**Kick-off memo: AC servo motor with holding brake and pulse coder**

A builder of robot arms and small machine tools needs a motor for one axis. The load hangs on gravity, so the axis must hold when power fails. We expect 6,000 a year.

**Ratings**
- 1 N m continuous at 3,000 rpm, 3.5 N m peak
- 90 V three-phase, 350 W input at the rated point, from an amplifier on 200 V mains
- Holds 2 N m without power; 90 V DC is available to release it. It holds a stopped axis and does not brake a moving one.
- Coder: 2,500 lines, an index and a four-bit coarse position for commutation, on 5 V

**Interfaces, already in the customer's machines**
- Flange 90 mm square, pilot 80 h7 x 3 mm, four M6 bolts on a 100 mm circle
- Shaft end: 1:10 taper, 11 mm at the large end, 18 mm long; 3 x 5 Woodruff key; M6 thread; tip 44 mm ahead of the flange face
- Flying leads, at least 250 mm long

**Room and mass**
- At most 215 mm behind the flange face
- Behind the flange plate, rigid parts stay inside a 105 mm circle. On one side the lead exit may reach 68 mm from the axis.
- At most 5 kg

**Loads and surroundings**
- 245 N across the shaft at mid-taper, 78 N along it either way
- 10,000 hours of bearing life at full load and speed
- Oil at the flange, coolant mist elsewhere, 40 °C air

**Cost and shop**
Factory cost should stay under 180 dollars, brake and coder included. We are motor makers with our own presses, winding benches and machining cells. Two limits apply: new tooling must pay back within two years, and we have only one clean bench for optical work, with two trained fitters.

# The design

**What the brief turns into**

Output is 1 N m x 314 rad/s = 314 W. That leaves 36 W of the 350 W input for losses, which will be tight.

The side load acts 23 mm ahead of the flange face. With bearing centres at 11.5 and 90 mm behind it, the front bearing carries 245 x 113 / 78.5 = 353 N and the rear one 108 N. The brake has to hold 2 N m on springs alone. The coder shares a housing with a hot winding and a brake that sheds dust.

**Getting the torque from cheap magnets**

Rare-earth magnets would make a shorter motor, but the cost limit points to ferrite. Ferrite arcs on the rotor's surface give the gap only their own flux density. I set eight 16 x 7 x 43.5 mm blocks like spokes instead. Each pole then collects flux from two faces, 2 x 16 x 43.5 = 1,390 mm², and delivers it through about 21 x 44 = 930 mm², a gain of 1.5 before leakage. Surface arcs could need a core up to 22 mm longer, which would use up the 215 mm limit.

The spokes must not leak into the shaft. The laminations have a 23 mm bore round a 17.3 mm shaft waist, and two stainless end plates carry them on eight 4 mm rods. Each layer is one stamping, because 0.6 mm bridges join the poles outside the magnets.

The stator has 18 slots. With eight poles that gives 72 small cogging steps a turn; 24 slots would give 24 larger ones and call for skew. The gap is 0.5 mm at the pole crowns.

Each phase has six coils of 26 turns in 0.67 mm wire. I estimate 70 V between lines at 3,000 rpm, so an ampere gives 1.73 x 70 / 314 = 0.39 N m cold. With hot magnets I allow 0.325. Coils of 32 turns in 0.6 mm wire would fill the slots equally and draw less current, but they would need about 100 V cold, 10 V more than the brief gives.

**No case round the core**

A 4 mm aluminium case would fit the 105 mm circle, at about 98 mm. It would also add a machined piece and a joint in the heat's path. I leave the welded core bare and painted, 84 mm across flats. Four M4 x 75 bolts through its corners clamp it between two shields. They enter from the rear and end blind, so they open no path for oil through the flange. They engage 7.5 mm of aluminium thread.

The last four sheets at each end are round. They are ground to 75 mm on the welded stack, true to its bore, and centre the shields.

Both shields are die-cast in A380. At 6,000 a year the dies replace heavy milling, and only the seats and faces carry stock for machining.

**Shaft and bearings**

The customer's taper sets the weakest section: 11 mm at the step 6 mm ahead of the flange. Bending there is 245 N x 17 mm = 4.2 N m, or 32 MPa. Even trebled for the step's sharp corner, that is 96 MPa, against a fatigue limit of about 250 MPa for C45.

A 6202 at the front is held both ways by shoulders and circlips. A 6201 at the rear slides against a 120 N wave washer. That exceeds the 78 N thrust plus 9 N of rotor weight, so the shaft stays forward. With the shaft pointing down, thrust, washer and rotor weight add up to 207 N, and the front bearing's equivalent load is about 0.56 x 353 + 1.7 x 207 = 550 N. For a 7.65 kN bearing that means (7,650 / 550)³ million turns, about 15,000 hours.

The rotor pack is built aside and pressed on cold. Its plates grip by 0.035 mm, and a 3 mm key carries torque and clocks the magnets. At peak the key sees 3.5 N m / 9.6 mm = 365 N on a 1 x 3 mm flank, or 120 MPa before the press fit takes its share.

**Holding without power**

A permanent-magnet brake is compact but releases only within a band of coil current. Springs are simpler. One friction face would need 2 / (0.28 x 0.023) = 310 N of spring, and a coil to match. A floating disc with two faces does it with six springs of 31 N: 2 x 0.28 x 186 N x 23.1 mm = 2.4 N m.

The brake body is one S235 turning, 94 mm across. It is magnet yoke, outside wall and coder mount, so the magnetic path costs no extra casing. Three ground spacers of 8.0 mm set the 0.2 mm air gap and take the armature's torque. The phenolic disc slides on a sintered, splined hub. The coil takes 18 W and sits in a moulded bobbin, potted in place.

**Keeping the coder apart**

Mounting the glass disc on the motor shaft would save two bearings. But the disc runs 0.15 mm from its mask and 158 mm from the bearing that locates the shaft. With the shaft 40 K hotter than the body, it grows 158 x 11.5e-6 x 40 = 0.07 mm, half that gap.

So the coder is a unit of its own, closed once the cover is on, with its own spindle and two sealed 688 bearings, driven through a backlash-free Oldham disc. The two fitters build it on the clean bench, and the main line only bolts it on and trims it. Slots in its die-cast base trim the commutation by about 3 degrees either way. At full speed it reads 2,500 x 50 = 125 kHz, against 300 kHz for the bought sensor. Lamp and sensor are rated to 125 °C.

**Leads and sealing**

The power wires leave through an outlet cast on the rear shield, filled 10 mm deep with potting compound that seals and anchors them. The coder's screened cable leaves through the cover. Inside, a tie takes the pull, and a loop of cores lets the cover come off before the plug is drawn. A lip seal faces the oil at the flange, and O-rings close the brake and the drawn steel cover.

**Putting it together**

1. The front shield receives its bearing, then the rotor, circlip and seal.
2. The wound, varnished stator goes over the rotor on guide rods, because the magnets pull it sideways.
3. The rear shield and tie bolts follow, then the leads are potted.
4. The brake, built aside, slides on once its splines meet.
5. The coder is pushed on by a pin on its spindle, since the Oldham disc grips harder than the coder's preload washer presses. It is trimmed, then covered.

Coder and brake come off from the rear without opening the motor. The commutation must then be trimmed again. Taking off the brake, or releasing it to turn the motor for that trim, frees a hanging load. A pin or prop must hold the axis first, and the motor be uncoupled for the trim; a printed label on the cover's side says both, and the service manual must repeat them.

**Check against the brief**

- **1 N m at 3,000 rpm:** to be tested. Hot, it needs 1 / 0.325 = 3.1 A, or 8.8 A/mm² in the wire, with no fan. A thermostat opens at 140 °C.
- **3.5 N m peak:** to be tested; about 11 A hot, to be checked against the amplifier's limits. The power plug's 9 A is a continuous rating, so the peak must be short.
- **90 V:** met by calculation, to be measured. I estimate 77 V hot. Cold, the 70 V and the drop in the winding's resistance make 76 V, and its inductance, whose share follows from the hot figure as 28 V, brings that to √(76² + 28²) = 81 V.
- **350 W input:** missed hot. The 263 g of copper makes 28 m a phase, 1.37 ohms cold and 1.95 hot. Loss is 3 x 3.1² x 1.95 = 56 W, so input is 370 W before iron loss and the drag of seal and bearings. Cold it is 342 W, also before both, which leaves them 8 W. Stronger magnets or a longer core would cut the loss, at a cost in dollars, or in length and mass. The model has neither; how much it would take must be worked out from a sample's iron loss and drag. Will the buyer accept 370 W when hot, plus the iron loss and drag that a sample must first show? The design's release waits for the answer.
- **2 N m hold:** met by calculation at 2.4 N m; friction to be tested. The spline's play lets the shaft rock 0.6 degrees; above about 1.2 N m, the armature's play on its spacers can add 0.8. If power fails or the stop button is pressed in motion, the springs close on a turning shaft, which the brief excludes. How the axis is stopped first must be settled with the buyer before the design's release.
- **Release on 90 V DC:** to be tested hot and with a worn disc.
- **Coder signals:** met by the disc's 2,500 lines, index and four commutation tracks, and by the sensor's 300 kHz against 125 kHz.
- **Flange and shaft end:** met, drawn as given: 90 mm flange, 80 h7 x 3 mm pilot, four 6.6 mm holes for M6 bolts on a 100 mm circle; 1:10 taper 11 x 18 mm, 3 x 5 key, M6 end, tip at 44 mm.
- **Leads:** met; the power leads are shortest at about 310 mm.
- **Length:** met, 194.4 mm to the cover's screw heads.
- **Room round the axis:** met; 94 mm circle, lead exit within 62 mm of the axis. The brake is 4 mm wider than the flange, so motors cannot stand side by side at a 90 mm pitch.
- **Mass:** met, 4.5 kg.
- **Shaft loads and bearing life:** met by calculation, 15,000 hours at the front. Grease life is to be tested.
- **Oil, mist and 40 °C air:** to be tested. The coder may reach about 100 °C.
- **180 dollars:** not costed; parts and labour must be priced before release. Ferrite, the bare core, the die-cast shields and the one-piece brake body serve it.
- **Tooling payback:** not costed; the tools' price must be set against two years' savings.
- **One clean bench:** to be tested. Only the coder needs it, but its disc stands open on the main line until the cover is on; the first motors must be checked for dust on it. Whether two fitters can build 6,000 coders a year isn't shown; their time for each must be measured.

One more trial is needed: the 0.035 mm press, 0.042 mm at the limit of tolerance, stretches an 18 mm sintered bore by up to 0.23 %, so the rotor's front end plate must be checked for cracks at its keyway.

design.py (build123d, millimetres) builds the pieces and their assembly, and ends with product, the parts list, where each made piece names the folder of its shop programs. Its other words: bodies: what moves as one, the first standing still; joins: how the copies of a body hold; joints: a tree, each at 0 in the pose drawn; after: joints that move first; stops: copies that meet at the end of a range; couples: gears, screws, belts and cables; springs: their two ends; cables: drawn only; order: each copy with the way it comes from, and how far; show: about six seconds of the product at work; part_of: the larger machine; in_place: wound, tied or threaded where it sits; yearly: how many are made in a year; spec: the ratings, loads, sizes and flows of such a product; drives: what moves each axis; tools: tool points with their payload; tolerances: datums, sizes and fits that matter, by piece. Part 1 of 3:

FILE: design.py
"""AC servo motor, 90 mm flange, 1 N m, 3000 rpm, with holding brake, pulse coder and flying leads."""
import math

from build123d import *


# Round pieces are drawn about their own z, which points to the rear. A station is a distance behind the flange face.

# ---- Castings and screws
STOCK = 0.5  # on cast faces that are machined
DRAFT_OUT, DRAFT_IN = 1, 2
CAST_FILLET, ROOT_FILLET = 1.5, 0.8
LEAD_IN, MOUTH = 0.5, 0.3  # chamfers
PITCH = {3: 0.5, 4: 0.7, 6: 1}
CLEAR = {3: 3.4, 4: 4.5, 6: 6.6}

# ---- Mounting face: 90 flange, 80 h7 pilot, four M6 bolts on a 100 circle
FLANGE, FLANGE_CORNERS, FLANGE_T = 90, 118, 7
PILOT_D, PILOT_H, MOUNT_CIRCLE = 80, 3, 100

# ---- Stator: 18 slots, bare core between the shields
BODY_FLATS, BODY_CORNER = 84, 6
SHEET, FULL_SHEETS, END_SHEETS = 0.5, 82, 4
SPIGOT_D, SPIGOT_DEPTH = 75, 2.5  # the round end sheets centre the shields; they are ground on the welded stack, true to its bore
SPIGOT_BORE, BODY_CORNERS = SPIGOT_D + 0.02, BODY_FLATS / math.cos(math.pi / 8)
STATOR_BORE, SLOTS, TOOTH = 55, 18, 3.6
SLOT_MOUTH, SLOT_TOP, SLOT_FLOOR = 2.2, 28.6, 35.8
SLOT_ROUND = (SLOT_FLOOR * math.sin(math.pi / SLOTS) - TOOTH / 2) / (1 + math.sin(math.pi / SLOTS))
WELD_NOTCH, END_NOTCH = 3, 2
TIE_CIRCLE, TIE_ANGLE, TIE_LENGTH, TIE_SINK_D, TIE_SINK = 83, 67.5, 75, 7.4, 5.5  # the bolts enter from the rear and end blind, so that no oil passes the flange
FILM, LINER_PAST, LINER_TOP = 0.25, 2, SLOT_TOP + 0.2
WEDGE_TO, WEDGE_BEND = LINER_TOP + 2, 0.5  # the wedge's legs lap 2 inside the liner
SEPARATOR_AT, SEPARATOR_R, SEPARATOR_ARC, SHARED_SLOTS = 31.5, 6, 64, range(1, SLOTS, 3)  # every third slot holds two phases
STAGGER = 0.11  # room round the liner for sheets that lie out of line; the varnish fills it
COIL_HEAD, COIL_SPAN, COIL_THICK, COIL_RISE = 11, 24, 1.8, 1.5
HEAD_R, HEAD_OFFSET, PAPER_ARC = 32.4, 6.2, 42  # each head curves about a centre beside the axis, and so laps over the next
HEAD_LEAN = math.degrees(math.asin(HEAD_OFFSET / HEAD_R))
TAPE_IN, TAPE_OUT, TAPE_T, TAPE_LAP = 28.4, SLOT_FLOOR - STAGGER, 0.3, 1.8
PHASE_LEADS = (4, 0, -4)
THERMOSTAT, THERMOSTAT_ANGLE, THERMOSTAT_AT, SLEEVE_T, SLEEVE_PAST = (7, 14, 3.5), 20, 30.5, 0.3, 3
CORE_FROM = 27
CORE_TO = CORE_FROM + FULL_SHEETS * SHEET
STACK = (FULL_SHEETS + 2 * END_SHEETS) * SHEET
STACK_MIDDLE = (CORE_FROM + CORE_TO) / 2
LINER_LENGTH = STACK + 2 * LINER_PAST

# ---- Rotor: eight ferrite spokes
ROTOR_D, ROTOR_VALLEY, ROTOR_BORE, POLES, ROTOR_SHEETS = 54, 53, 23, 8, 88
MAGNET_H, MAGNET_T, MAGNET_LENGTH, MAGNET_OUT, GLUE_GAP = 16, 7, 43.5, 25.8, 0.1
ROD_D, ROD_CIRCLE, ROD_HOLE, ROD_SEAT = 4, 41, 4.06, 3.98
END_PLATE_D, END_PLATE_T, END_HUB_D, END_PLATE_LENGTH = 52, 3, 26, 6
END_PLATE_BORE, REAR_PLATE_BORE, PLATE_PRESS, PLATE_STROKE = 18, 17.5, 0.035, 4.5  # s6 in H7; the seats are stepped, so both plates grip in the last 4.5 only
ROTOR_KEY_LENGTH = 6  # DIN 6885; it clocks the magnets to the shaft
ROTOR_STACK = ROTOR_SHEETS * SHEET
ROTOR_FROM, ROTOR_TO = STACK_MIDDLE - ROTOR_STACK / 2, STACK_MIDDLE + ROTOR_STACK / 2
ROD_LENGTH = ROTOR_STACK + 2 * END_PLATE_T

# ---- Bearings (bore, outside, width), seal and circlips
FRONT_BEARING, FRONT_BEARING_AT = (15, 35, 11), 6  # 6202, captured
REAR_BEARING, REAR_BEARING_AT = (12, 32, 10), 85  # 6201, slides against the wave washer
FRONT_BEARING_TO, REAR_BEARING_TO = FRONT_BEARING_AT + FRONT_BEARING[2], REAR_BEARING_AT + REAR_BEARING[2]
SEAL_D, SEAL_W, SEAL_STOP_D, SEAL_LEAD_IN = 26, 7, 24, 0.8
WAVE = (31.6, 25.6, 0.5, 1.6)  # outside, inside, thickness, height
WAVE_ROOM = WAVE[3] - 0.2  # free it stands 2.5 high and presses with 120 N, more than the rated thrust and the rotor's weight; it is drawn 0.2 into the bearing
SHIM = (31.6, 25, 0.5)  # keeps the wave washer off the aluminium; its thickness is picked to set the room
CLIP_T, CLIP_SLOT, FRONT_CLIP_GROOVE, HUB_CLIP_GROOVE = 1, 1.1, 14.3, 9.6  # DIN 471
BORE_CLIP_T, BORE_CLIP_SLOT, BORE_CLIP_GROOVE = 1.5, 1.6, 37  # DIN 472

# ---- Shields
CHAMBER_D, HUB_WALL, RIB_T, RIB_H = 74, 3.5, 2.5, 5
FRONT_WEB, FRONT_HUB_TO, RECESS_IN, RECESS_OUT = (1, 5), 21.5, 33, 73
REAR_LENGTH, REAR_FLANGE_T, REAR_WEB_T, REAR_HUB_FROM, REAR_HOLE = 32, 7, 3.5, 15, 22
REAR_PARTING = REAR_LENGTH - REAR_FLANGE_T
REAR_SEAT = REAR_BEARING[1] + 0.02
REAR_SEAT_FLOOR = REAR_BEARING_TO + WAVE_ROOM + SHIM[2] - CORE_TO
REAR_SPIGOT_BORE, REAR_SPIGOT_H = 67, 3
LUG_D, LUG_H, LUG_CORE, TIE_CORE = 7.8, 6.5, (3.2, 2.5, 9), (TIE_SINK_D - 0.6, TIE_SINK_D - 1.2, TIE_SINK)
FRONT_RELIEF, REAR_RELIEF, RELIEF_LAND = (82, 87, 2.5), (79.5, 87, 3), 10  # cored out to keep the walls even: inside, outside, depth
EARTH_AT, EARTH_TURN, EARTH_BOSS_D, EARTH_BOSS_H = (-22, 18), 25, 7, 3
TIE_THREAD, BRAKE_THREAD = 9, 9.5

# ---- Lead outlet
OUTLET_W, OUTLET_L, OUTLET_TOP, OUTLET_AT = 32, 30, 56, 16
OUTLET_WINDOW, OUTLET_POCKET, OUTLET_FLOOR = (17.5, 23), (25, 14), 42
OUTLET_SCREWS, OUTLET_THREAD = (25, 23), 6
LID_T, LID_OVER, LID_HOLE = 1.5, 0.5, 12
POTTED = 10  # so deep the outlet is filled round the wires

# ---- Brake
BRAKE_D, BRAKE_LENGTH = 94, 32
BRAKE_FROM = CORE_TO + REAR_LENGTH
BRAKE_TO = BRAKE_FROM + BRAKE_LENGTH
BRAKE_SCREW_CIRCLE, BRAKE_SCREW_ANGLES, BRAKE_SCREW_LENGTH = 86, (25, 125, 205, 305), 40
SKIRT_BORE, SKIRT_DEPTH, BRAKE_BORE = 72, 14.5, 22
REAR_SPIGOT_D = SKIRT_BORE - 0.045  # f7
BRAKE_RING_CORD, BRAKE_RING_SEAT = 1.5, (75.6, 1.15)
COIL_IN, COIL_OUT, COIL_DEPTH = 36, 54, 15
LEAD_HOLE, LEAD_HOLE_AT, LEAD_EXIT, LEAD_EXIT_D, LEAD_EXIT_DEPTH = 3.3, 21, 39, 3.8, 13.5  # cross-drilled way for the coil's leads
LEAD_PLUG, LEAD_PLUG_THREAD, LEAD_PITCH, LEAD_SEALANT = 4, 5.3, 1.2, 6
BOBBIN_BORE, BOBBIN_D, BOBBIN_WALL, BOBBIN_LENGTH = COIL_IN + 0.4, COIL_OUT - 1.2, 1.1, COIL_DEPTH - 0.5
COIL_D = BOBBIN_D - 1
NECK_D, NECK_H, COVER_RING_CORD, COVER_RING_GROOVE, COVER_RING_AT = 67.4, 6, 2, (65, 2.7), 2
AIR_GAP, ARMATURE_T, DISC_T, COUNTER_T = 0.2, 3.8, 4, 2.8  # the hot coil still releases across 0.35
BRAKE_PLATE_D, BRAKE_PLATE_BORE = 71, 23
SPACER_CIRCLE, SPACER_ANGLE, SPACER_D, SPACER_BORE, SPACER_THREAD = 60, 30, 6.4, 3.2, 6.5
SPACER_NOTCH, NOTCH_PAST = SPACER_D + 0.4, 0.3
SPACER_LENGTH = AIR_GAP + ARMATURE_T + DISC_T
SPRINGS, SPRING_CIRCLE, SPRING_POCKET, SPRING_DEPTH = 6, 63, 6, 12
SPRING_D, SPRING_WIRE, SPRING_COILS, SPRING_FREE = 5.5, 0.9, 7, 15.4  # 31 N each, 2.4 N m at the disc with a friction of 0.28
SPRING_FITTED = SPRING_DEPTH + AIR_GAP
DISC_D, DISC_FACE_IN, DISC_RELIEF = 52.5, 40, 0.4
SPLINES, SPLINE_ROOT, SPLINE_TIP, SPLINE_W = 6, 16, 20, 4  # ISO 14, 6 x 16 x 20
SPLINE_PLAY, SPLINE_ROOM, SPLINE_CORNER = 0.1, 0.2, 0.4  # on the flanks, which leaves 0.6 degrees; at root and tip
HUB_BORE, HUB_AT, HUB_LENGTH, HUB_LEAD_IN = 10, 102, 12, 1.5
KEY, KEY_LENGTH, KEY_DEPTH, KEYWAY_W, KEYWAY_DEPTH, KEYWAY_CORNER = 3, 10, 1.8, 3.02, 1.4, 0.16  # DIN 6885
POLE_FACE = BRAKE_FROM + SKIRT_DEPTH
ARMATURE_AT = POLE_FACE - AIR_GAP - ARMATURE_T
DISC_AT = ARMATURE_AT - DISC_T
COUNTER_AT = DISC_AT - COUNTER_T

# ---- Cover
COVER_D, COVER_T, COVER_EDGE, COVER_END, COVER_GAP = 70, 1, 3, 192, 0.8
COVER_LENGTH = COVER_END - BRAKE_TO - COVER_GAP
COVER_MOUTH, COVER_LEAD_IN = 69.2, 1.6  # 20 degrees, over the O-ring (ISO 3601-2)
LABEL_ARC, LABEL_LENGTH, LABEL_AT = 60, 40, 160  # on the cover's side, clear of the leads
POST_CIRCLE, POST_ANGLE = 57, 30
PLUG_D, PLUG_H, PLUG_HOLE = 18, 1.2, 14
GROMMET_D, GROMMET_HOLE, GROMMET_LIP, GROMMET_AT = 14.5, 10.5, 2, COVER_END - 11.5
CABLE_D, WIRE_D, THIN_WIRE_D = 7.5, 2, 1.6
COIL_LEAD_D, LED_LEAD_D, CORE_D, CORE_CIRCLE, SHEATH_END = 1, 0.6, 0.9, 4.2, 24

# ---- Pulse coder: a closed unit with its own bearings, driven through an Oldham disc
BASE_AT, CODER_TURN = BRAKE_TO + NECK_H, 120  # its plug is turned away from the grommet, which leaves room for a loop
BASE_D, BASE_T, BASE_SPIGOT_D, BASE_SPIGOT_H = 66, 3.5, BRAKE_BORE - 0.03, 2.5
BASE_SCREW_CIRCLE, BASE_SCREW_ANGLE, BASE_SLOT_ARC, BASE_SCREW_LENGTH, BASE_THREAD = 56, 90, 12, 8, 5.5
POST_D, POST_THREAD = 6, 6
STANDOFF, STANDOFF_STUD, STANDOFF_FLATS = 15, 6, 5.5
BOARD_D, BOARD_T, BOARD_FLAT, BOARD_BORE, BOARD_HOLE, BOARD_NOTCH = 66, 1.6, 21, 8, 3.2, 8
BOARD_AT = COVER_END - COVER_T - STANDOFF - BOARD_T
POST_H = BOARD_AT - BASE_AT
BOSS_D, BOSS_H, BOSS_CORE, BOSS_WEB = 22, 30.5, (14.2, 12.6), 8  # its top carries the mask
LED_D, LED_SEAT, LED_LENGTH, LED_DEPTH, TOWER_D, TOWER_SLOT = 8, 8.1, 9, 10, 12, 3
TRACK_RADIUS, TRACKS, TRACK_PITCH, WINDOW = 17.5, 6, 1, (0.6, 0.9)  # the cells are 0.9 wide, so the board may lie 0.25 off
SENSOR, MASK, OPTICAL_GAP = (9, 10, 3), (10, 11, 1), 0.15
CODE_D, CODE_BORE, CODE_T = 44, 10, 1
MASK_AT = BASE_AT + BOSS_H
CODE_AT = MASK_AT + MASK[2] + OPTICAL_GAP
CODER_BEARING, CODER_SEAT_DEPTH = (8, 16, 5), 6  # 688, sealed
CODER_SEAT = CODER_BEARING[1] + 0.01
CODER_WAVE = (15.7, 12.5, 0.2, 1.1)  # free it stands 1.7 high and presses with 15 N; it is drawn 0.1 into the bearing
CODER_WAVE_ROOM = CODER_WAVE[3] - 0.1
CODER_BEARINGS_AT = (BASE_AT - 1, MASK_AT - CODER_SEAT_DEPTH)
CODER_FRONT_FLOOR = CODER_BEARINGS_AT[0] + CODER_BEARING[2] + CODER_WAVE_ROOM
SPINDLE_SEAT, SPINDLE_WAIST, SPINDLE_SHOULDER, SPINDLE_FLANGE, SPINDLE_FLANGE_T = 8.004, 7.8, 10, 15, 1.5  # k5
CODE_PILOT_D, CODE_PILOT_H = CODE_BORE - 0.2, 1.2  # the room in which the disc is centred on its tracks
SPINDLE_CLIP_T, SPINDLE_CLIP_SLOT, SPINDLE_CLIP_GROOVE = 0.8, 0.9, 7.6  # DIN 471
SPINDLE_SHIM = (SPINDLE_SHOULDER, 8.1, 0.5)  # bears on the inner ring alone, and keeps the circlip's lugs off the outer ring
SPINDLE_SHIM_AT = CODER_BEARINGS_AT[0] - SPINDLE_SHIM[2]
OLDHAM_D, OLDHAM_LENGTH, OLDHAM_AT, OLDHAM_FLOAT = 13, 7.5, 126.5, 0.5
TONGUE_T, TONGUE_LENGTH, TONGUE_PINCH = 3, 3, 0.02
SPINDLE_FROM = OLDHAM_AT + OLDHAM_LENGTH + OLDHAM_FLOAT - TONGUE_LENGTH
LED_PADS, LED_PAD_PITCH = 27.5, 3.6
HEADER, HEADER_PINS_AT, HEADER_PITCH = (25.4, 9, 9), 7.5, 2.54
CODER_PLUG = (20, 12, 5.6)

# ---- Shaft: 1:10 taper of 11 with Woodruff key DIN 6888 3 x 5 and M6 end
SHAFT_FROM, SHAFT_TO = -44, OLDHAM_AT - OLDHAM_FLOAT + TONGUE_LENGTH
TAPER_D, TAPER_FROM, TAPER_TO, NOSE_AT = 11, -32, -14, -6
TAPER_SMALL = TAPER_D - (TAPER_TO - TAPER_FROM) / 10
END_THREAD, THREAD_RELIEF = 6, (4.5, 2)
WOODRUFF_D, WOODRUFF_H, WOODRUFF_AT, WOODRUFF_FLOOR, WOODRUFF_SEAT = 13, 5, -23, 1.3, 2.98
FRONT_SEAT, REAR_JOURNAL, HUB_SEAT = 15.005, 12.005, 10.02  # k5, k5 and p6
SEAL_LAND, COLLAR_D, WAIST_D, SHOULDER_D, REAR_PASS, TAIL_D = 14.99, 20, 17.3, 16, 11.8, 9
PLATE_SEAT, REAR_PLATE_SEAT = END_PLATE_BORE + PLATE_PRESS, REAR_PLATE_BORE + PLATE_PRESS
COLLAR_TO, HUB_TO = ROTOR_FROM - END_PLATE_LENGTH, HUB_AT + HUB_LENGTH + 0.1
RELIEF_W, RELIEF_DEPTH, CENTRE_D = 1.5, 0.25, 2

# ---- Harness
TIE_W, TIE_T, TIE_HEAD = 2.5, 0.8, (4.2, 4.2, 3.4)
SPLICE_D, SPLICE_LENGTH, BULLET_D, BULLET_LENGTH, CRIMP = 6, 14, 4.2, 13, 3
CODER_CONNECTOR_D, CODER_CONNECTOR_LENGTH = 28, 52
POWER_CONNECTOR, POWER_PITCH = (17, 24, 17), 5


def slope(height, degrees):
    return height * math.tan(math.radians(degrees))


def polar(circle, degrees):
    return circle / 2 * math.cos(math.radians(degrees)), circle / 2 * math.sin(math.radians(degrees))


def pattern(circle, count, first=0):
    return [polar(circle, first + 360 * k / count) for k in range(count)]


TIE_ANGLES = [TIE_ANGLE + 90 * k for k in range(4)]
TIE_HOLES = [polar(TIE_CIRCLE, a) for a in TIE_ANGLES]
MOUNT_HOLES = pattern(MOUNT_CIRCLE, 4, 45)
BRAKE_HOLES = [polar(BRAKE_SCREW_CIRCLE, a) for a in BRAKE_SCREW_ANGLES]
ROD_HOLES = pattern(ROD_CIRCLE, POLES, 180 / POLES)
SPACER_HOLES = pattern(SPACER_CIRCLE, 3, SPACER_ANGLE)
SPRING_HOLES = pattern(SPRING_CIRCLE, SPRINGS)
BASE_HOLES = pattern(BASE_SCREW_CIRCLE, 3, BASE_SCREW_ANGLE)
POSTS = pattern(POST_CIRCLE, 3, POST_ANGLE)
LID_HOLES = [(i * OUTLET_SCREWS[0] / 2, j * OUTLET_SCREWS[1] / 2) for i, j in ((1, 1), (-1, 1), (-1, -1), (1, -1))]
STANDING = (Align.CENTER, Align.CENTER, Align.MIN)
HANGING = (Align.CENTER, Align.CENTER, Align.MAX)


def outline(corners, plane=Plane.XY):
    """A sketch through corners; a third number rounds that corner."""
    with BuildSketch(plane) as sketch:
        with BuildLine():
            Polyline(*[c[:2] for c in corners], close=True)
        make_face()
        for x, y, radius in [c for c in corners if len(c) == 3]:
            fillet(sketch.vertices().sort_by_distance((x, y, 0))[0], radius)
    return sketch.sketch


def section(*corners):
    """Half of a round piece's section, as (radius, z)."""
    return outline(corners, Plane.XZ)


def drilled_depth(size, thread):
    """A blind hole's full diameter runs three pitches past its thread."""
    return thread + 3 * PITCH[size]


def tapped(size, thread):
    """Solid of a blind tapped hole that goes down from z = 0."""
    core, depth = (size - PITCH[size]) / 2, drilled_depth(size, thread)
    with BuildPart() as hole:
        revolve(section((0, 0), (size / 2, 0), (size / 2, -thread), (core, -thread), (core, -depth), (0, -depth - slope(core, 31))), Axis.Z)
    return hole.part


def octagon(z, grow=0):
    with BuildSketch(Plane.XY.offset(z)) as sketch:
        RegularPolygon(BODY_FLATS / 2 + grow, 8, major_radius=False, rotation=22.5)
        fillet(sketch.vertices(), BODY_CORNER + grow)
    return sketch.sketch


def ribs(z, inner, way):
    """Four ribs that stand on a web at z, between a hub and the wall."""
    with BuildPart() as part:
        with BuildSketch(Plane.XY.offset(z - way * 0.5)) as roots:
            with PolarLocations((inner + CHAMBER_D / 2) / 2, 4, 0):
                Rectangle(CHAMBER_D / 2 - inner + 3, RIB_T + 0.5)
        extrude(roots.sketch, RIB_H + 0.5, dir=(0, 0, way), taper=3)
    return part.part


def core_pin(root, tip, length):
    with BuildPart() as pin:
        revolve(section((0, 0), (root / 2, 0), (tip / 2, -length, ROOT_FILLET), (0, -length)), Axis.Z)
    return pin.part


def relief(inside, outside, depth, z, way):
    """Section of a cored groove in a face at z."""
    lean, floor = slope(depth, 6), z + way * depth
    return section((inside / 2, z - way), (inside / 2, z - way * STOCK), (inside / 2 + lean, floor, ROOT_FILLET), (outside / 2 - lean, floor, ROOT_FILLET),
                   (outside / 2, z - way * STOCK), (outside / 2, z - way))


# ======================================================================== shields
def front_shield_casting():
    hub, seat, seal = FRONT_BEARING[1] / 2 + HUB_WALL, FRONT_BEARING[1] / 2 - STOCK + 0.2, SEAL_D / 2 - STOCK + 0.1
    nose, end, hub_end = -PILOT_H - STOCK, CORE_FROM + STOCK, FRONT_HUB_TO + STOCK
    front, back = FRONT_WEB
    with BuildPart() as casting:
        with BuildSketch(Plane.XY.offset(-STOCK)) as flange:
            Rectangle(FLANGE, FLANGE)
            Circle(FLANGE_CORNERS / 2, mode=Mode.INTERSECT)
            fillet(flange.vertices(), 2)
        extrude(amount=FLANGE_T + STOCK, taper=2 * DRAFT_OUT)
        extrude(octagon(FLANGE_T, slope(end - FLANGE_T, DRAFT_OUT)), end - FLANGE_T, taper=DRAFT_OUT)
        fillet(casting.faces().filter_by(Plane.XY).sort_by(Axis.Z)[1].inner_wires()[0].edges(), CAST_FILLET)
        revolve(section((0, -STOCK), (PILOT_D / 2 + STOCK + 0.2, -STOCK), (PILOT_D / 2 + STOCK, nose), (0, nose)), Axis.Z)
        recess = section((RECESS_IN / 2, nose), (RECESS_IN / 2 + 0.4, front, CAST_FILLET), (RECESS_OUT / 2 - 0.4, front, CAST_FILLET), (RECESS_OUT / 2, nose))
        revolve(recess, Axis.Z, mode=Mode.SUBTRACT)
        revolve(relief(*FRONT_RELIEF, 0, 1), Axis.Z, mode=Mode.SUBTRACT)
        chamber = section((CHAMBER_D / 2, end), (CHAMBER_D / 2 - slope(end - back, DRAFT_IN), back, CAST_FILLET), (hub + slope(hub_end - back, DRAFT_IN), back, CAST_FILLET),
                          (hub, hub_end), (seat, hub_end), (seat - slope(hub_end - FRONT_BEARING_AT, 1.5), FRONT_BEARING_AT + STOCK, 0.8), (SEAL_STOP_D / 2 - STOCK + 0.1, FRONT_BEARING_AT + STOCK),
                          (SEAL_STOP_D / 2 - STOCK - 0.1, SEAL_W - PILOT_H - STOCK), (seal - 0.3, SEAL_W - PILOT_H - STOCK), (seal, nose), (0, nose), (0, end))
        revolve(chamber, Axis.Z, mode=Mode.SUBTRACT)
        add(ribs(back, hub, 1))
        fillet(casting.edges(Select.NEW), ROOT_FILLET)
    return casting.part


def make_front_shield():
    seat, seal, floor = FRONT_BEARING[1] / 2, SEAL_D / 2, SEAL_W - PILOT_H
    with BuildPart() as shield:
        add(front_shield_casting())
        face = section((FLANGE, 0), (PILOT_D / 2, 0), (PILOT_D / 2, LEAD_IN - PILOT_H), (PILOT_D / 2 - LEAD_IN, -PILOT_H), (seal + MOUTH, -PILOT_H),
                       (seal, SEAL_LEAD_IN - PILOT_H), (seal, floor), (0, floor), (0, -2 * PILOT_H), (FLANGE, -2 * PILOT_H))
        revolve(face, Axis.Z, mode=Mode.SUBTRACT)
        seats = section((FLANGE, CORE_FROM), (SPIGOT_BORE / 2 + MOUTH, CORE_FROM), (SPIGOT_BORE / 2, CORE_FROM - MOUTH), (SPIGOT_BORE / 2, CORE_FROM - SPIGOT_DEPTH),
                        (seat + 2 * HUB_WALL, CORE_FROM - SPIGOT_DEPTH), (seat + 2 * HUB_WALL, FRONT_HUB_TO), (seat + LEAD_IN, FRONT_HUB_TO), (seat, FRONT_HUB_TO - LEAD_IN),
                        (seat, FRONT_BEARING_AT), (SEAL_STOP_D / 2, FRONT_BEARING_AT), (SEAL_STOP_D / 2, 0), (0, 0), (0, CORE_FROM + 2), (FLANGE, CORE_FROM + 2))
        revolve(seats, Axis.Z, mode=Mode.SUBTRACT)
        with Locations((0, 0, FRONT_BEARING_TO)):
            Cylinder(BORE_CLIP_GROOVE / 2, BORE_CLIP_SLOT, align=STANDING, mode=Mode.SUBTRACT)
        with Locations(*MOUNT_HOLES):
            Hole(CLEAR[6] / 2)
        with Locations(*[(x, y, CORE_FROM) for x, y in TIE_HOLES]):
            add(tapped(4, TIE_THREAD), mode=Mode.SUBTRACT)
    return shield.part


def outlet_plane(height):
    return Plane((0, height, OUTLET_AT), x_dir=(1, 0, 0), z_dir=(0, 1, 0))


def outlet_core():
    """The hollow of the lead outlet, which a slide forms."""
    top = OUTLET_TOP + 2
    with BuildPart() as core:
        for size, floor in ((OUTLET_WINDOW, CHAMBER_D / 2 - 3), (OUTLET_POCKET, OUTLET_FLOOR)):
            with BuildSketch(outlet_plane(top)):
                RectangleRounded(*size, 3)
            extrude(amount=floor - top, taper=DRAFT_IN)
    return core.part


def rear_pocket(start, arc):
    inside, outside, depth = REAR_RELIEF
    with BuildPart() as pocket:
        with BuildSketch(Plane.XY.offset(REAR_LENGTH + STOCK)):
            SlotArc(CenterArc((0, 0), (inside + outside) / 4, start, arc), (outside - inside) / 2)
        extrude(amount=-depth - STOCK, taper=6)
        fillet(pocket.faces().sort_by(Axis.Z)[0].edges(), ROOT_FILLET)
    return pocket.part


def rear_shield_casting():
    hub, seat, web = REAR_BEARING[1] / 2 + HUB_WALL, REAR_BEARING[1] / 2 - STOCK + 0.2, REAR_LENGTH - REAR_WEB_T
    face, top, hub_end = REAR_LENGTH + STOCK, REAR_LENGTH + REAR_SPIGOT_H + STOCK, REAR_HUB_FROM - STOCK
    with BuildPart() as casting:
        extrude(octagon(REAR_PARTING, slope(REAR_PARTING, DRAFT_OUT)), -REAR_PARTING - STOCK, taper=DRAFT_OUT)
        flange = section((0, REAR_PARTING), (BRAKE_D / 2, REAR_PARTING), (BRAKE_D / 2 - slope(REAR_FLANGE_T, 2 * DRAFT_OUT), face), (SKIRT_BORE / 2 + STOCK + 0.2, face, ROOT_FILLET),
                         (SKIRT_BORE / 2 + STOCK, top), (REAR_SPIGOT_BORE / 2 + 0.4, top), (REAR_SPIGOT_BORE / 2, REAR_LENGTH, 0.8), (0, REAR_LENGTH))
        revolve(flange, Axis.Z)
        fillet(casting.faces().filter_by(Plane.XY).sort_by(Axis.Z)[1].inner_wires()[0].edges(), CAST_FILLET)
        for end in (OUTLET_AT - OUTLET_L / 2, OUTLET_AT + OUTLET_L / 2):
            with BuildSketch(Plane.XY.offset(REAR_PARTING)):
                with Locations((0, OUTLET_TOP + 2 * STOCK)):
                    RectangleRounded(OUTLET_W, 22, 1, align=(Align.CENTER, Align.MAX))
            extrude(amount=end - REAR_PARTING, taper=DRAFT_OUT if end < REAR_PARTING else 2 * DRAFT_OUT)
        with BuildSketch(Plane.XY.offset(REAR_PARTING)):
            with Locations(*BRAKE_HOLES):
                Circle(LUG_D / 2)
        extrude(amount=-LUG_H, taper=2 * DRAFT_OUT)
        chamber = section((CHAMBER_D / 2, -STOCK), (CHAMBER_D / 2 - slope(web, DRAFT_IN), web, CAST_FILLET), (hub + slope(web - hub_end, DRAFT_IN), web, CAST_FILLET), (hub, hub_end),
                          (seat, hub_end), (seat - slope(REAR_SEAT_FLOOR - hub_end, 1.5), REAR_SEAT_FLOOR - STOCK, 0.8), (REAR_HOLE / 2 + 0.4, REAR_SEAT_FLOOR - STOCK),
                          (REAR_HOLE / 2, REAR_LENGTH), (0, REAR_LENGTH), (0, -STOCK))
        revolve(chamber, Axis.Z, mode=Mode.SUBTRACT)
        add(ribs(web, hub, -1))
        fillet(casting.edges(Select.NEW), ROOT_FILLET)
        with Locations((*EARTH_AT, web + STOCK)):
            Cone(EARTH_BOSS_D / 2, EARTH_BOSS_D / 2 + 0.3, EARTH_BOSS_H + STOCK, align=HANGING)
        fillet(casting.edges(Select.NEW), ROOT_FILLET)
        lands = sorted([*BRAKE_SCREW_ANGLES, *TIE_ANGLES])
        for first, last in zip(lands, lands[1:] + lands[:1]):
            add(rear_pocket(first + RELIEF_LAND, (last - first) % 360 - 2 * RELIEF_LAND), mode=Mode.SUBTRACT)
        with Locations(*[(x, y, face) for x, y in BRAKE_HOLES]):
            add(core_pin(*LUG_CORE), mode=Mode.SUBTRACT)
        with Locations(*[(x, y, face) for x, y in TIE_HOLES]):
            add(core_pin(*TIE_CORE), mode=Mode.SUBTRACT)
        add(outlet_core(), mode=Mode.SUBTRACT)
    return casting.part


def make_rear_shield():
    seat, spigot, top = REAR_SEAT / 2, REAR_SPIGOT_D / 2, REAR_LENGTH + REAR_SPIGOT_H
    with BuildPart() as shield:
        add(rear_shield_casting())
        seats = section((FLANGE, 0), (SPIGOT_BORE / 2 + MOUTH, 0), (SPIGOT_BORE / 2, MOUTH), (SPIGOT_BORE / 2, SPIGOT_DEPTH), (seat + 2 * HUB_WALL, SPIGOT_DEPTH),
                        (seat + 2 * HUB_WALL, REAR_HUB_FROM), (seat + LEAD_IN, REAR_HUB_FROM), (seat, REAR_HUB_FROM + LEAD_IN), (seat, REAR_SEAT_FLOOR), (0, REAR_SEAT_FLOOR), (0, -2), (FLANGE, -2))
        revolve(seats, Axis.Z, mode=Mode.SUBTRACT)
        face = section((FLANGE, REAR_LENGTH), (spigot, REAR_LENGTH), (spigot, top - LEAD_IN), (spigot - LEAD_IN, top), (0, top), (0, top + 2), (FLANGE, top + 2))
        revolve(face, Axis.Z, mode=Mode.SUBTRACT)
        split(bisect_by=outlet_plane(OUTLET_TOP), keep=Keep.BOTTOM)
        with Locations(*[(x, y, REAR_LENGTH) for x, y in TIE_HOLES]):
            CounterBoreHole(CLEAR[4] / 2, TIE_SINK_D / 2, TIE_SINK, REAR_LENGTH)
        with Locations(*[(x, y, REAR_LENGTH) for x, y in BRAKE_HOLES]):
            add(tapped(4, BRAKE_THREAD), mode=Mode.SUBTRACT)
        with Locations(outlet_plane(OUTLET_TOP)):
            with Locations(*LID_HOLES):
                add(tapped(3, OUTLET_THREAD), mode=Mode.SUBTRACT)
        with Locations(EARTH_AT):
            Hole(3 / 2)
    return shield.part


def make_outlet_lid():
    with BuildPart() as lid:
        with BuildSketch():
            RectangleRounded(OUTLET_W + 2 * LID_OVER, OUTLET_L + 2 * LID_OVER, 1.5)
        extrude(amount=LID_T)
        Hole(LID_HOLE / 2)
        with Locations(*LID_HOLES):
            Hole(CLEAR[3] / 2)
    return lid.part


# ======================================================================== stator
def slot_half_width(radius, inset=0):
    half = math.radians(180 / SLOTS)
    return radius * math.tan(half) - (TOOTH / 2 + inset) / math.cos(half)


def slot_room(inset, top):
    """One slot along +x, between teeth of even width, from the radius top to its round floor; smaller by inset."""
    half, radius = math.radians(180 / SLOTS), SLOT_ROUND - inset
    x, y = SLOT_FLOOR - SLOT_ROUND - radius * math.sin(half), radius * math.cos(half)
    with BuildSketch() as room:
        with BuildLine():
            Polyline((x, y), (top, slot_half_width(top, inset)), (top, -slot_half_width(top, inset)), (x, -y))
            ThreePointArc((x, -y), (SLOT_FLOOR - inset, 0), (x, y))
        make_face()
    return room.sketch


def slot_outline():
    with BuildSketch() as slot:
        add(slot_room(0, SLOT_TOP))
        fillet(slot.vertices().group_by(Axis.X)[0], 0.4)
        with Locations((SLOT_TOP, 0)):
            Rectangle(SLOT_TOP - STATOR_BORE / 2 + 1, SLOT_MOUTH, align=(Align.MAX, Align.CENTER))
    return slot.sketch


def lamination(rim, holes=()):
    with BuildPart() as sheet:
        with BuildSketch():
            add(rim)
            Circle(STATOR_BORE / 2, mode=Mode.SUBTRACT)
            with PolarLocations(0, SLOTS):
                add(slot_outline(), mode=Mode.SUBTRACT)
            for places, d in holes:
                with Locations(*places):
                    Circle(d / 2, mode=Mode.SUBTRACT)
        extrude(amount=SHEET)
    return sheet.part


WELD_NOTCHES = pattern(BODY_FLATS + WELD_NOTCH / 2, 4, 45)
END_NOTCHES = pattern(SPIGOT_D, 6, 30)  # behind every third tooth


def make_stator_lamination():
    return lamination(octagon(0), [(TIE_HOLES, CLEAR[4]), (WELD_NOTCHES, WELD_NOTCH)])


def end_lamination(stock):
    """With stock on its rim."""
    with BuildSketch() as rim:
        Circle(SPIGOT_D / 2 + stock)
    return lamination(rim.sketch, [(END_NOTCHES, END_NOTCH)])


def make_end_lamination():
    return end_lamination(0)


def make_slot_liner():
    with BuildPart() as liner:
        extrude(slot_room(STAGGER, LINER_TOP), LINER_LENGTH / 2, both=True)
        extrude(slot_room(STAGGER + FILM, SLOT_TOP), LINER_LENGTH / 2, both=True, mode=Mode.SUBTRACT)
    return liner.part


def wedge_room(inside):
    """What the wedge's outer face encloses; with inside = FILM, its inner face."""
    back, bend, inset = SLOT_TOP + inside, WEDGE_BEND + FILM - inside, STAGGER + FILM + inside
    near, far = slot_half_width(back, inset), slot_half_width(WEDGE_TO, inset)
    return outline([(back, near, bend), (back, -near, bend), (WEDGE_TO, -far), (WEDGE_TO, far)])


def make_slot_wedge():
    """A cap that shuts the liner's mouth."""
    with BuildPart() as wedge:
        extrude(wedge_room(0), LINER_LENGTH / 2, both=True)
        extrude(wedge_room(FILM), LINER_LENGTH / 2, both=True, mode=Mode.SUBTRACT)
    return wedge.part


def curved_film(radius, arc, length):
    with BuildPart() as film:
        revolve(section((radius, -length / 2), (radius + FILM, -length / 2), (radius + FILM, length / 2), (radius, length / 2)), Axis.Z, arc)
    return film.part


def make_slot_separator():
    return curved_film(SEPARATOR_R, SEPARATOR_ARC, LINER_LENGTH)


def make_phase_paper():
    return curved_film(HEAD_R + COIL_THICK / 2, PAPER_ARC, COIL_HEAD - COIL_RISE)


SEPARATOR_CENTRE = SEPARATOR_AT + FILM + SEPARATOR_R


def make_stator_winding():
    """18 coils of 26 turns, each over two teeth; six in series make a phase, and the phases meet in a star. An ampere gives 0.39 N m with cold magnets and 0.325 with hot ones."""
    with BuildPart() as head:
        with BuildSketch(Plane((0, HEAD_OFFSET, LINER_LENGTH / 2), x_dir=(*polar(2, 90 - HEAD_LEAN), 0), z_dir=(*polar(2, -HEAD_LEAN), 0))):
            RectangleRounded(COIL_SPAN, 2 * COIL_HEAD, 6)
            RectangleRounded(COIL_SPAN - 10, 2, 0.8, mode=Mode.SUBTRACT)
            split(bisect_by=Plane.XZ, keep=Keep.BOTTOM)
        extrude(amount=HEAD_R + COIL_THICK)
        with Locations((0, HEAD_OFFSET)):
            add(sleeve(2 * HEAD_R + COIL_THICK, 2 * HEAD_R - COIL_THICK, LINER_LENGTH), mode=Mode.INTERSECT)
    with BuildSketch() as separator:
        with Locations((SEPARATOR_CENTRE, 0)):
            Circle(SEPARATOR_R + FILM)
            Circle(SEPARATOR_R, mode=Mode.SUBTRACT)
    with BuildPart() as winding:
        with BuildSketch():
            with PolarLocations(0, SLOTS):
                add(slot_room(STAGGER + FILM, WEDGE_TO))
                add(wedge_room(FILM))
            with Locations(*[Rot(0, 0, 360 * k / SLOTS) for k in SHARED_SLOTS]):
                add(separator.sketch & slot_room(0, SLOT_TOP), mode=Mode.SUBTRACT)
        extrude(amount=LINER_LENGTH / 2 + COIL_RISE)
        with PolarLocations(0, SLOTS):
            add(head.part)
        mirror(about=Plane.XY)
    return winding.part


def head_tape(leads=()):
    """Wound round the coils' heads, it binds them and keeps them off the shield; z = 0 is their top. The star point and the leads' joints lie under it."""
    low, inner, outer = -COIL_HEAD - TAPE_LAP, TAPE_IN - TAPE_T, TAPE_OUT + TAPE_T
    with BuildPart() as tape:
        revolve(section((inner, low), (TAPE_IN, low), (TAPE_IN, 0, 0.3), (TAPE_OUT, 0, 0.3), (TAPE_OUT, low), (outer, low), (outer, TAPE_T, 0.6), (inner, TAPE_T, 0.6)), Axis.Z)
        for x in leads:
            with Locations(Location((x, TAPE_OUT - 1, -COIL_HEAD / 2), (-90, 0, 0))):
                Cylinder(WIRE_D / 2 + 0.2, 2, align=STANDING, mode=Mode.SUBTRACT)
    return tape.part


def make_thermostat():
    with BuildPart() as case:
        Box(*THERMOSTAT, align=STANDING)
        fillet(case.edges().filter_by(Axis.Y), 1)
    return case.part


def make_thermostat_sleeve():
    """Shut at one end; the other reaches past the case, over its leads."""
    width, length, height = THERMOSTAT
    with BuildPart() as cap:
        with BuildSketch(Plane.XZ.offset(length / 2 + SLEEVE_T)):
            with Locations((0, height / 2)):
                RectangleRounded(width + 2 * SLEEVE_T, height + 2 * SLEEVE_T, 1 + SLEEVE_T)
        extrude(amount=-SLEEVE_T - length - SLEEVE_PAST)
        with Locations((0, 0), (0, SLEEVE_PAST)):
            add(make_thermostat(), mode=Mode.SUBTRACT)
    return cap.part


# ======================================================================== rotor
def shaft_corners():
    """The shaft's outline as (diameter, station), without its grooves."""
    c = LEAD_IN
    return [(END_THREAD - 3 * c, SHAFT_FROM), (END_THREAD, SHAFT_FROM + 1.5 * c), (END_THREAD, TAPER_FROM), (TAPER_SMALL, TAPER_FROM), (TAPER_D, TAPER_TO), (TAPER_D, NOSE_AT),
            (SEAL_LAND - 2, NOSE_AT), (SEAL_LAND, -PILOT_H), (SEAL_LAND, FRONT_BEARING_AT), (FRONT_SEAT, FRONT_BEARING_AT), (FRONT_SEAT, FRONT_BEARING_TO),
            (COLLAR_D, FRONT_BEARING_TO), (COLLAR_D, COLLAR_TO), (PLATE_SEAT, COLLAR_TO), (PLATE_SEAT, COLLAR_TO + PLATE_STROKE), (WAIST_D, ROTOR_FROM),
            (WAIST_D, ROTOR_TO - 2 * c), (REAR_PLATE_SEAT, ROTOR_TO), (REAR_PLATE_SEAT, ROTOR_TO + PLATE_STROKE), (SHOULDER_D, ROTOR_TO + PLATE_STROKE + 3), (SHOULDER_D, REAR_BEARING_AT),
            (REAR_JOURNAL, REAR_BEARING_AT), (REAR_JOURNAL, REAR_BEARING_TO), (REAR_PASS, REAR_BEARING_TO + c), (REAR_PASS, HUB_AT), (HUB_SEAT, HUB_AT),
            (HUB_SEAT, HUB_TO + 3), (TAIL_D, HUB_TO + 5), (TAIL_D, SHAFT_TO - c), (TAIL_D - 2 * c, SHAFT_TO)]


# (root diameter, first station, width): thread relief, circlips, and the wheel's run-out at each shoulder
SHAFT_GROOVES = [(THREAD_RELIEF[0], TAPER_FROM - THREAD_RELIEF[1], THREAD_RELIEF[1]), (FRONT_CLIP_GROOVE, FRONT_BEARING_AT - CLIP_SLOT, CLIP_SLOT),
                 (FRONT_SEAT - 2 * RELIEF_DEPTH, FRONT_BEARING_TO - RELIEF_W, RELIEF_W), (PLATE_SEAT - 2 * RELIEF_DEPTH, COLLAR_TO, RELIEF_W),
                 (REAR_JOURNAL - 2 * RELIEF_DEPTH, REAR_BEARING_AT, RELIEF_W), (HUB_CLIP_GROOVE, HUB_TO, CLIP_SLOT)]
# (floor's radius, middle station, length): the brake hub's key and the rotor's
KEYSEATS = [(HUB_BORE / 2 - KEY_DEPTH, HUB_AT + HUB_LENGTH / 2, KEY_LENGTH), (END_PLATE_BORE / 2 - KEY_DEPTH, COLLAR_TO + END_PLATE_LENGTH / 2, ROTOR_KEY_LENGTH)]


def tongue_cut(shoulder, way):
    """What is milled off a round end to leave an Oldham tongue along y."""
    with BuildPart() as cut:
        for side in (1, -1):
            face, root, tip = side * TONGUE_T / 2, shoulder, shoulder + way * TONGUE_LENGTH
            extrude(section((face, root), (side * TAIL_D, root), (side * TAIL_D, tip), (face, tip)), TAIL_D, both=True)
    return cut.part


def make_shaft():
    centre = CENTRE_D / 2 / math.tan(math.radians(30))
    with BuildPart() as shaft:
        revolve(section((0, SHAFT_FROM + centre), (CENTRE_D / 2, SHAFT_FROM), *[(d / 2, z) for d, z in shaft_corners()], (CENTRE_D / 2, SHAFT_TO), (0, SHAFT_TO - centre)), Axis.Z)
        for root, z, width in SHAFT_GROOVES:
            revolve(section((root / 2, z), (COLLAR_D, z), (COLLAR_D, z + width), (root / 2, z + width)), Axis.Z, mode=Mode.SUBTRACT)
        for floor, middle, length in KEYSEATS:
            with BuildSketch(Plane.YZ.offset(floor)):
                with Locations((0, middle)):
                    SlotOverall(length, KEY, rotation=90)
            extrude(amount=KEY, mode=Mode.SUBTRACT)
        add(tongue_cut(SHAFT_TO - TONGUE_LENGTH, 1), mode=Mode.SUBTRACT)
        with Locations((0, WOODRUFF_FLOOR + WOODRUFF_D / 2, WOODRUFF_AT)):
            Cylinder(WOODRUFF_D / 2, WOODRUFF_SEAT, rotation=(0, 90, 0), mode=Mode.SUBTRACT)
    return shaft.part


def rotor_rim():
    """Each pole is crowned, for a sine field; the valleys bridge the magnets."""
    step = 360 / POLES
    with BuildSketch() as rim:
        with BuildLine():
            for k in range(POLES):
                ThreePointArc(polar(ROTOR_VALLEY, k * step), polar(ROTOR_D, (k + 0.5) * step), polar(ROTOR_VALLEY, (k + 1) * step))
        make_face()
    return rim.sketch


def pocket_corners():
    half, out, start = MAGNET_T / 2 + GLUE_GAP, MAGNET_OUT + GLUE_GAP, ROTOR_BORE / 2 - 1.2
    return [(start, -half), (out, -half, 0.3), (out, half, 0.3), (start, half)]


def make_rotor_lamination():  # the eight pole pieces hang together by thin bridges, so that each layer is one stamping
    with BuildPart() as sheet:
        with BuildSketch():
            add(rotor_rim())
            Circle(ROTOR_BORE / 2, mode=Mode.SUBTRACT)
            with PolarLocations(0, POLES):
                add(outline(pocket_corners()), mode=Mode.SUBTRACT)
            with Locations(*ROD_HOLES):
                Circle(ROD_HOLE / 2, mode=Mode.SUBTRACT)
        extrude(amount=SHEET)
    return sheet.part


def make_magnet():
    with BuildPart() as magnet:
        Box(MAGNET_H, MAGNET_T, MAGNET_LENGTH, align=STANDING)
        chamfer(magnet.edges().filter_by(Axis.Z), 0.4)
    return magnet.part


def end_plate_corners(bore):
    r = bore / 2
    return [(r + MOUTH, 0), (END_PLATE_D / 2, 0), (END_PLATE_D / 2, END_PLATE_T), (END_HUB_D / 2, END_PLATE_T), (END_HUB_D / 2, END_PLATE_LENGTH),
            (r + MOUTH, END_PLATE_LENGTH), (r, END_PLATE_LENGTH - MOUTH), (r, MOUTH)]


def keyway(bore):
    with BuildSketch() as way:
        Rectangle(bore / 2 + KEYWAY_DEPTH, KEYWAY_W, align=(Align.MIN, Align.CENTER))
        fillet(way.vertices().group_by(Axis.X)[-1], KEYWAY_CORNER)
    return way.sketch


def end_plate(bore):
    with BuildPart() as plate:
        revolve(section(*end_plate_corners(bore)), Axis.Z)
        with Locations(*[Location((x, y, 0), (180, 0, 0)) for x, y in ROD_HOLES]):
            CounterSinkHole(ROD_SEAT / 2, ROD_SEAT / 2 + MOUTH, counter_sink_angle=90)
    return plate.part


def make_rotor_end_plate():
    with BuildPart() as plate:
        add(end_plate(END_PLATE_BORE))
        extrude(keyway(END_PLATE_BORE), END_PLATE_LENGTH, mode=Mode.SUBTRACT)
    return plate.part


def make_rotor_rear_plate():
    return end_plate(REAR_PLATE_BORE)


# ======================================================================== brake
def make_brake_body():
    """Magnet body and casing in one; its neck carries the cover and the pulse coder."""
    rim, skirt, bore, neck, top = BRAKE_D / 2, SKIRT_BORE / 2, BRAKE_BORE / 2, NECK_D / 2, BRAKE_LENGTH + NECK_H
    seat_d, seat_depth = BRAKE_RING_SEAT
    root, width = COVER_RING_GROOVE
    groove = BRAKE_LENGTH + COVER_RING_AT
    with BuildPart() as body:
        revolve(section((seat_d / 2, 0), (rim - LEAD_IN, 0), (rim, LEAD_IN), (rim, BRAKE_LENGTH - LEAD_IN), (rim - LEAD_IN, BRAKE_LENGTH), (neck, BRAKE_LENGTH),
                        (neck, groove), (root / 2, groove), (root / 2, groove + width), (neck, groove + width), (neck, top - LEAD_IN), (neck - LEAD_IN, top),
                        (bore + LEAD_IN, top), (bore, top - LEAD_IN), (bore, SKIRT_DEPTH), (skirt, SKIRT_DEPTH), (skirt, seat_depth), (seat_d / 2, seat_depth)), Axis.Z)
        with BuildSketch(Plane.XY.offset(SKIRT_DEPTH)):
            Circle(COIL_OUT / 2)
            Circle(COIL_IN / 2, mode=Mode.SUBTRACT)
        extrude(amount=COIL_DEPTH, mode=Mode.SUBTRACT)
        with Locations(*[(x, y, SKIRT_DEPTH) for x, y in SPRING_HOLES]):
            Cylinder(SPRING_POCKET / 2, SPRING_DEPTH, align=STANDING, mode=Mode.SUBTRACT)
        with Locations(*BRAKE_HOLES):
            Hole(CLEAR[4] / 2)
        with Locations(*[Location((x, y, SKIRT_DEPTH), (180, 0, 0)) for x, y in SPACER_HOLES]):
            add(tapped(3, SPACER_THREAD), mode=Mode.SUBTRACT)
        with Locations(*[(x, y, top) for x, y in BASE_HOLES]):
            add(tapped(3, BASE_THREAD), mode=Mode.SUBTRACT)
        with Locations(Location((0, rim, LEAD_HOLE_AT), (-90, 0, 0))):
            Hole(LEAD_HOLE / 2, rim - COIL_OUT / 2 + 1)
            Hole(4 / 2, LEAD_PLUG_THREAD)
        with Locations((0, LEAD_EXIT, BRAKE_LENGTH)):
            Hole(LEAD_EXIT_D / 2, LEAD_EXIT_DEPTH)
    return body.part


def make_bobbin():
    bore, rim, tube, wall = BOBBIN_BORE / 2, BOBBIN_D / 2, BOBBIN_BORE / 2 + BOBBIN_WALL + 0.1, BOBBIN_WALL
    with BuildPart() as bobbin:
        revolve(section((bore, 0), (rim, 0), (rim, wall), (tube, wall + 0.15, 0.4), (tube, BOBBIN_LENGTH - wall - 0.15, 0.4), (rim, BOBBIN_LENGTH - wall), (rim, BOBBIN_LENGTH),
                        (bore + slope(BOBBIN_LENGTH, 0.6), BOBBIN_LENGTH)), Axis.Z)
        split(bisect_by=Plane.XZ.offset(-COIL_D / 2))  # the leads pass this flat as the coil slides in
    return bobbin.part


def make_brake_coil():
    with BuildPart() as coil:
        with BuildSketch(Plane.XY.offset(BOBBIN_WALL + 0.15)):
            Circle(COIL_D / 2)
            Circle(BOBBIN_BORE / 2 + BOBBIN_WALL + 0.1, mode=Mode.SUBTRACT)
        extrude(amount=BOBBIN_LENGTH - 2 * BOBBIN_WALL - 0.3)
        fillet(coil.edges().filter_by(GeomType.CIRCLE), 0.4)
    return coil.part

def armature_outline():
    with BuildSketch() as flat:
        Circle(BRAKE_PLATE_D / 2)
        with PolarLocations(SPACER_CIRCLE / 2 - NOTCH_PAST + SPACER_NOTCH, 3, SPACER_ANGLE):
            SlotCenterToCenter(2 * SPACER_NOTCH, SPACER_NOTCH, mode=Mode.SUBTRACT)  # the spacers guide it and take its torque
        fillet(flat.vertices().filter_by(lambda v: math.hypot(v.X, v.Y) > BRAKE_PLATE_D / 2 - 0.01 and abs(v.Y) > 1), 2)
    return flat.sketch


def make_armature():
    with BuildPart() as armature:
        extrude(armature_outline(), ARMATURE_T)
        Hole(BRAKE_PLATE_BORE / 2)
    return armature.part


def make_counter_plate():
    with BuildPart() as plate:
        Cylinder(BRAKE_PLATE_D / 2, COUNTER_T, align=STANDING)
        Hole(BRAKE_PLATE_BORE / 2)
        with Locations(*SPACER_HOLES):
            Hole(CLEAR[3] / 2)
    return plate.part


def sleeve(outside, bore, length):
    with BuildPart() as ring:
        Cylinder(outside / 2, length, align=STANDING)
        Hole(bore / 2)
    return ring.part


def make_brake_spacer():
    return sleeve(SPACER_D, SPACER_BORE, SPACER_LENGTH)


def make_brake_spring():
    return sleeve(SPRING_D, SPRING_D - 2 * SPRING_WIRE, SPRING_FITTED)


def spline(play=0, room=0):
    with BuildSketch() as sketch:
        with PolarLocations(0, SPLINES):
            Rectangle(SPLINE_TIP, SPLINE_W + play, align=(Align.MIN, Align.CENTER))
        Circle(SPLINE_TIP / 2 + room, mode=Mode.INTERSECT)
        Circle(SPLINE_ROOT / 2 + room)
        fillet(sketch.vertices().filter_by(lambda v: abs(v.Y) > 1), SPLINE_CORNER)
    return sketch.sketch


def friction_disc(stock):
    """With stock on both rubbing faces."""
    inner, relief, low, high = DISC_FACE_IN / 2, DISC_RELIEF, -stock, DISC_T + stock
    with BuildPart() as disc:
        revolve(section((0, relief), (inner - relief, relief), (inner + stock, low), (DISC_D / 2 - 0.1, low), (DISC_D / 2, DISC_T / 2), (DISC_D / 2 - 0.1, high), (inner + stock, high),
                        (inner - relief, DISC_T - relief), (0, DISC_T - relief)), Axis.Z)
        extrude(spline(SPLINE_PLAY, SPLINE_ROOM), DISC_T, mode=Mode.SUBTRACT)
        mouth = SPLINE_ROOT / 2 + SPLINE_ROOM
        for face, way in ((relief, 1), (DISC_T - relief, -1)):
            revolve(section((0, face), (mouth + MOUTH, face), (mouth, face + way * MOUTH), (0, face + way * MOUTH)), Axis.Z, mode=Mode.SUBTRACT)
    return disc.part


def make_friction_disc():
    return friction_disc(0)


def brake_hub(bore):
    """The teeth's rear ends are coned, to find the friction disc."""
    land, r = SPLINE_TIP / 2 - 0.15, HUB_BORE / 2  # the land spares the punch a feather edge
    with BuildPart() as hub:
        extrude(spline(), HUB_LENGTH)
        revolve(section((land - HUB_LEAD_IN, HUB_LENGTH), (land, HUB_LENGTH - HUB_LEAD_IN), (SPLINE_TIP, HUB_LENGTH - HUB_LEAD_IN), (SPLINE_TIP, HUB_LENGTH)), Axis.Z, mode=Mode.SUBTRACT)
        Hole(bore / 2)
        extrude(keyway(HUB_BORE), HUB_LENGTH, mode=Mode.SUBTRACT)
        Cone(r + MOUTH, r, MOUTH, align=STANDING, mode=Mode.SUBTRACT)
    return hub.part


def make_brake_hub():
    return brake_hub(HUB_BORE)


# ======================================================================== pulse coder and cover
def boss_outline(z):
    """The bearings' boss and the lamp's tower, joined by a web."""
    grow = slope(BOSS_H + STOCK - z, 1.5)
    with BuildSketch(Plane.XY.offset(z)) as boss:
        Circle(BOSS_D / 2 + grow)
        with Locations((TRACK_RADIUS, 0)):
            Circle(TOWER_D / 2 + grow)
        Rectangle(TRACK_RADIUS, BOSS_WEB + 2 * grow, align=(Align.MIN, Align.CENTER))
        fillet(boss.vertices().filter_by(lambda v: abs(v.Y) > 1), 1)
    return boss.sketch


def coder_base_casting():
    nose, top, seat = -BASE_SPIGOT_H - STOCK, BOSS_H + STOCK, CODER_BEARING[1] / 2 - STOCK + 0.2
    front_floor, rear_floor = CODER_FRONT_FLOOR - BASE_AT - STOCK, BOSS_H - CODER_SEAT_DEPTH + STOCK
    with BuildPart() as casting:
        revolve(section((0, nose), (BRAKE_BORE / 2 + STOCK, nose), (BRAKE_BORE / 2 + STOCK + 0.2, -STOCK, ROOT_FILLET), (BASE_D / 2, -STOCK), (BASE_D / 2 - 0.2, BASE_T), (0, BASE_T)), Axis.Z)
        loft([boss_outline(BASE_T), boss_outline(top)], ruled=True)
        fillet(casting.faces().filter_by(Plane.XY).sort_by(Axis.Z)[-2].inner_wires()[0].edges(), ROOT_FILLET)
        with BuildSketch(Plane.XY.offset(BASE_T)):
            with Locations(*POSTS):
                Circle(POST_D / 2 + slope(POST_H - BASE_T, 1.5))
        extrude(amount=POST_H + STOCK - BASE_T, taper=1.5)
        revolve(section((0, nose), (seat, nose), (seat - 0.4, front_floor), (BOSS_CORE[0] / 2 - 0.2, front_floor), (BOSS_CORE[1] / 2 - 0.2, rear_floor), (seat - 0.4, rear_floor), (seat, top), (0, top)),
                Axis.Z, mode=Mode.SUBTRACT)
        with BuildSketch(Plane.XY.offset(top)):  # the lamp's leads leave by this slot
            with Locations((TRACK_RADIUS + 4, 0)):
                SlotCenterToCenter(8, TOWER_SLOT + 1)
        extrude(amount=-LED_DEPTH - 4, taper=3, mode=Mode.SUBTRACT)
        with Locations((TRACK_RADIUS, 0, top)):
            add(core_pin(LED_SEAT - 0.5, LED_SEAT - 1.5, LED_DEPTH), mode=Mode.SUBTRACT)
        with Locations(Location((TRACK_RADIUS, 0, -STOCK), (180, 0, 0))):
            add(core_pin(8, 6.4, BOSS_H - LED_DEPTH - 5), mode=Mode.SUBTRACT)
        with BuildSketch(Plane.XY.offset(BASE_T)):  # slotted, to trim the commutation
            with PolarLocations(BASE_SCREW_CIRCLE / 2, 3, BASE_SCREW_ANGLE):
                SlotCenterToCenter(slope(BASE_SCREW_CIRCLE / 2, BASE_SLOT_ARC) / 2, CLEAR[3] + 0.6, rotation=90)
        extrude(amount=-BASE_T - STOCK, taper=4, mode=Mode.SUBTRACT)
    return casting.part


def make_coder_base():
    """The rear bearing's seat and the mask's are turned in one chucking, which sets the optical gap."""
    spigot, seat, nose = BASE_SPIGOT_D / 2, CODER_SEAT / 2, -BASE_SPIGOT_H
    front_floor, rear_floor, past = CODER_FRONT_FLOOR - BASE_AT, BOSS_H - CODER_SEAT_DEPTH, TRACK_RADIUS + TOWER_D / 2 + STOCK
    with BuildPart() as base:
        add(coder_base_casting())
        revolve(section((BASE_D, 0), (spigot, 0), (spigot, nose + LEAD_IN), (spigot - LEAD_IN, nose), (seat + MOUTH, nose), (seat, nose + MOUTH), (seat, front_floor), (0, front_floor),
                        (0, -5), (BASE_D, -5)), Axis.Z, mode=Mode.SUBTRACT)
        revolve(section((past, BOSS_H), (seat + MOUTH, BOSS_H), (seat, BOSS_H - MOUTH), (seat, rear_floor), (0, rear_floor), (0, POST_H), (past, POST_H)), Axis.Z, mode=Mode.SUBTRACT)
        split(bisect_by=Plane.XY.offset(POST_H), keep=Keep.BOTTOM)
        with Locations(*[(x, y, POST_H) for x, y in POSTS]):
            add(tapped(3, POST_THREAD), mode=Mode.SUBTRACT)
        with Locations((TRACK_RADIUS, 0, BOSS_H)):
            Hole(LED_SEAT / 2, LED_DEPTH)
    return base.part


SPINDLE_SHOULDER_AT, SPINDLE_TO = CODER_BEARINGS_AT[1] + CODER_BEARING[2], CODE_AT + CODE_PILOT_H
SPINDLE_GROOVES = [(SPINDLE_CLIP_GROOVE, SPINDLE_SHIM_AT - SPINDLE_CLIP_SLOT, SPINDLE_CLIP_SLOT), (SPINDLE_CLIP_GROOVE, SPINDLE_SHOULDER_AT - SPINDLE_CLIP_SLOT, SPINDLE_CLIP_SLOT)]
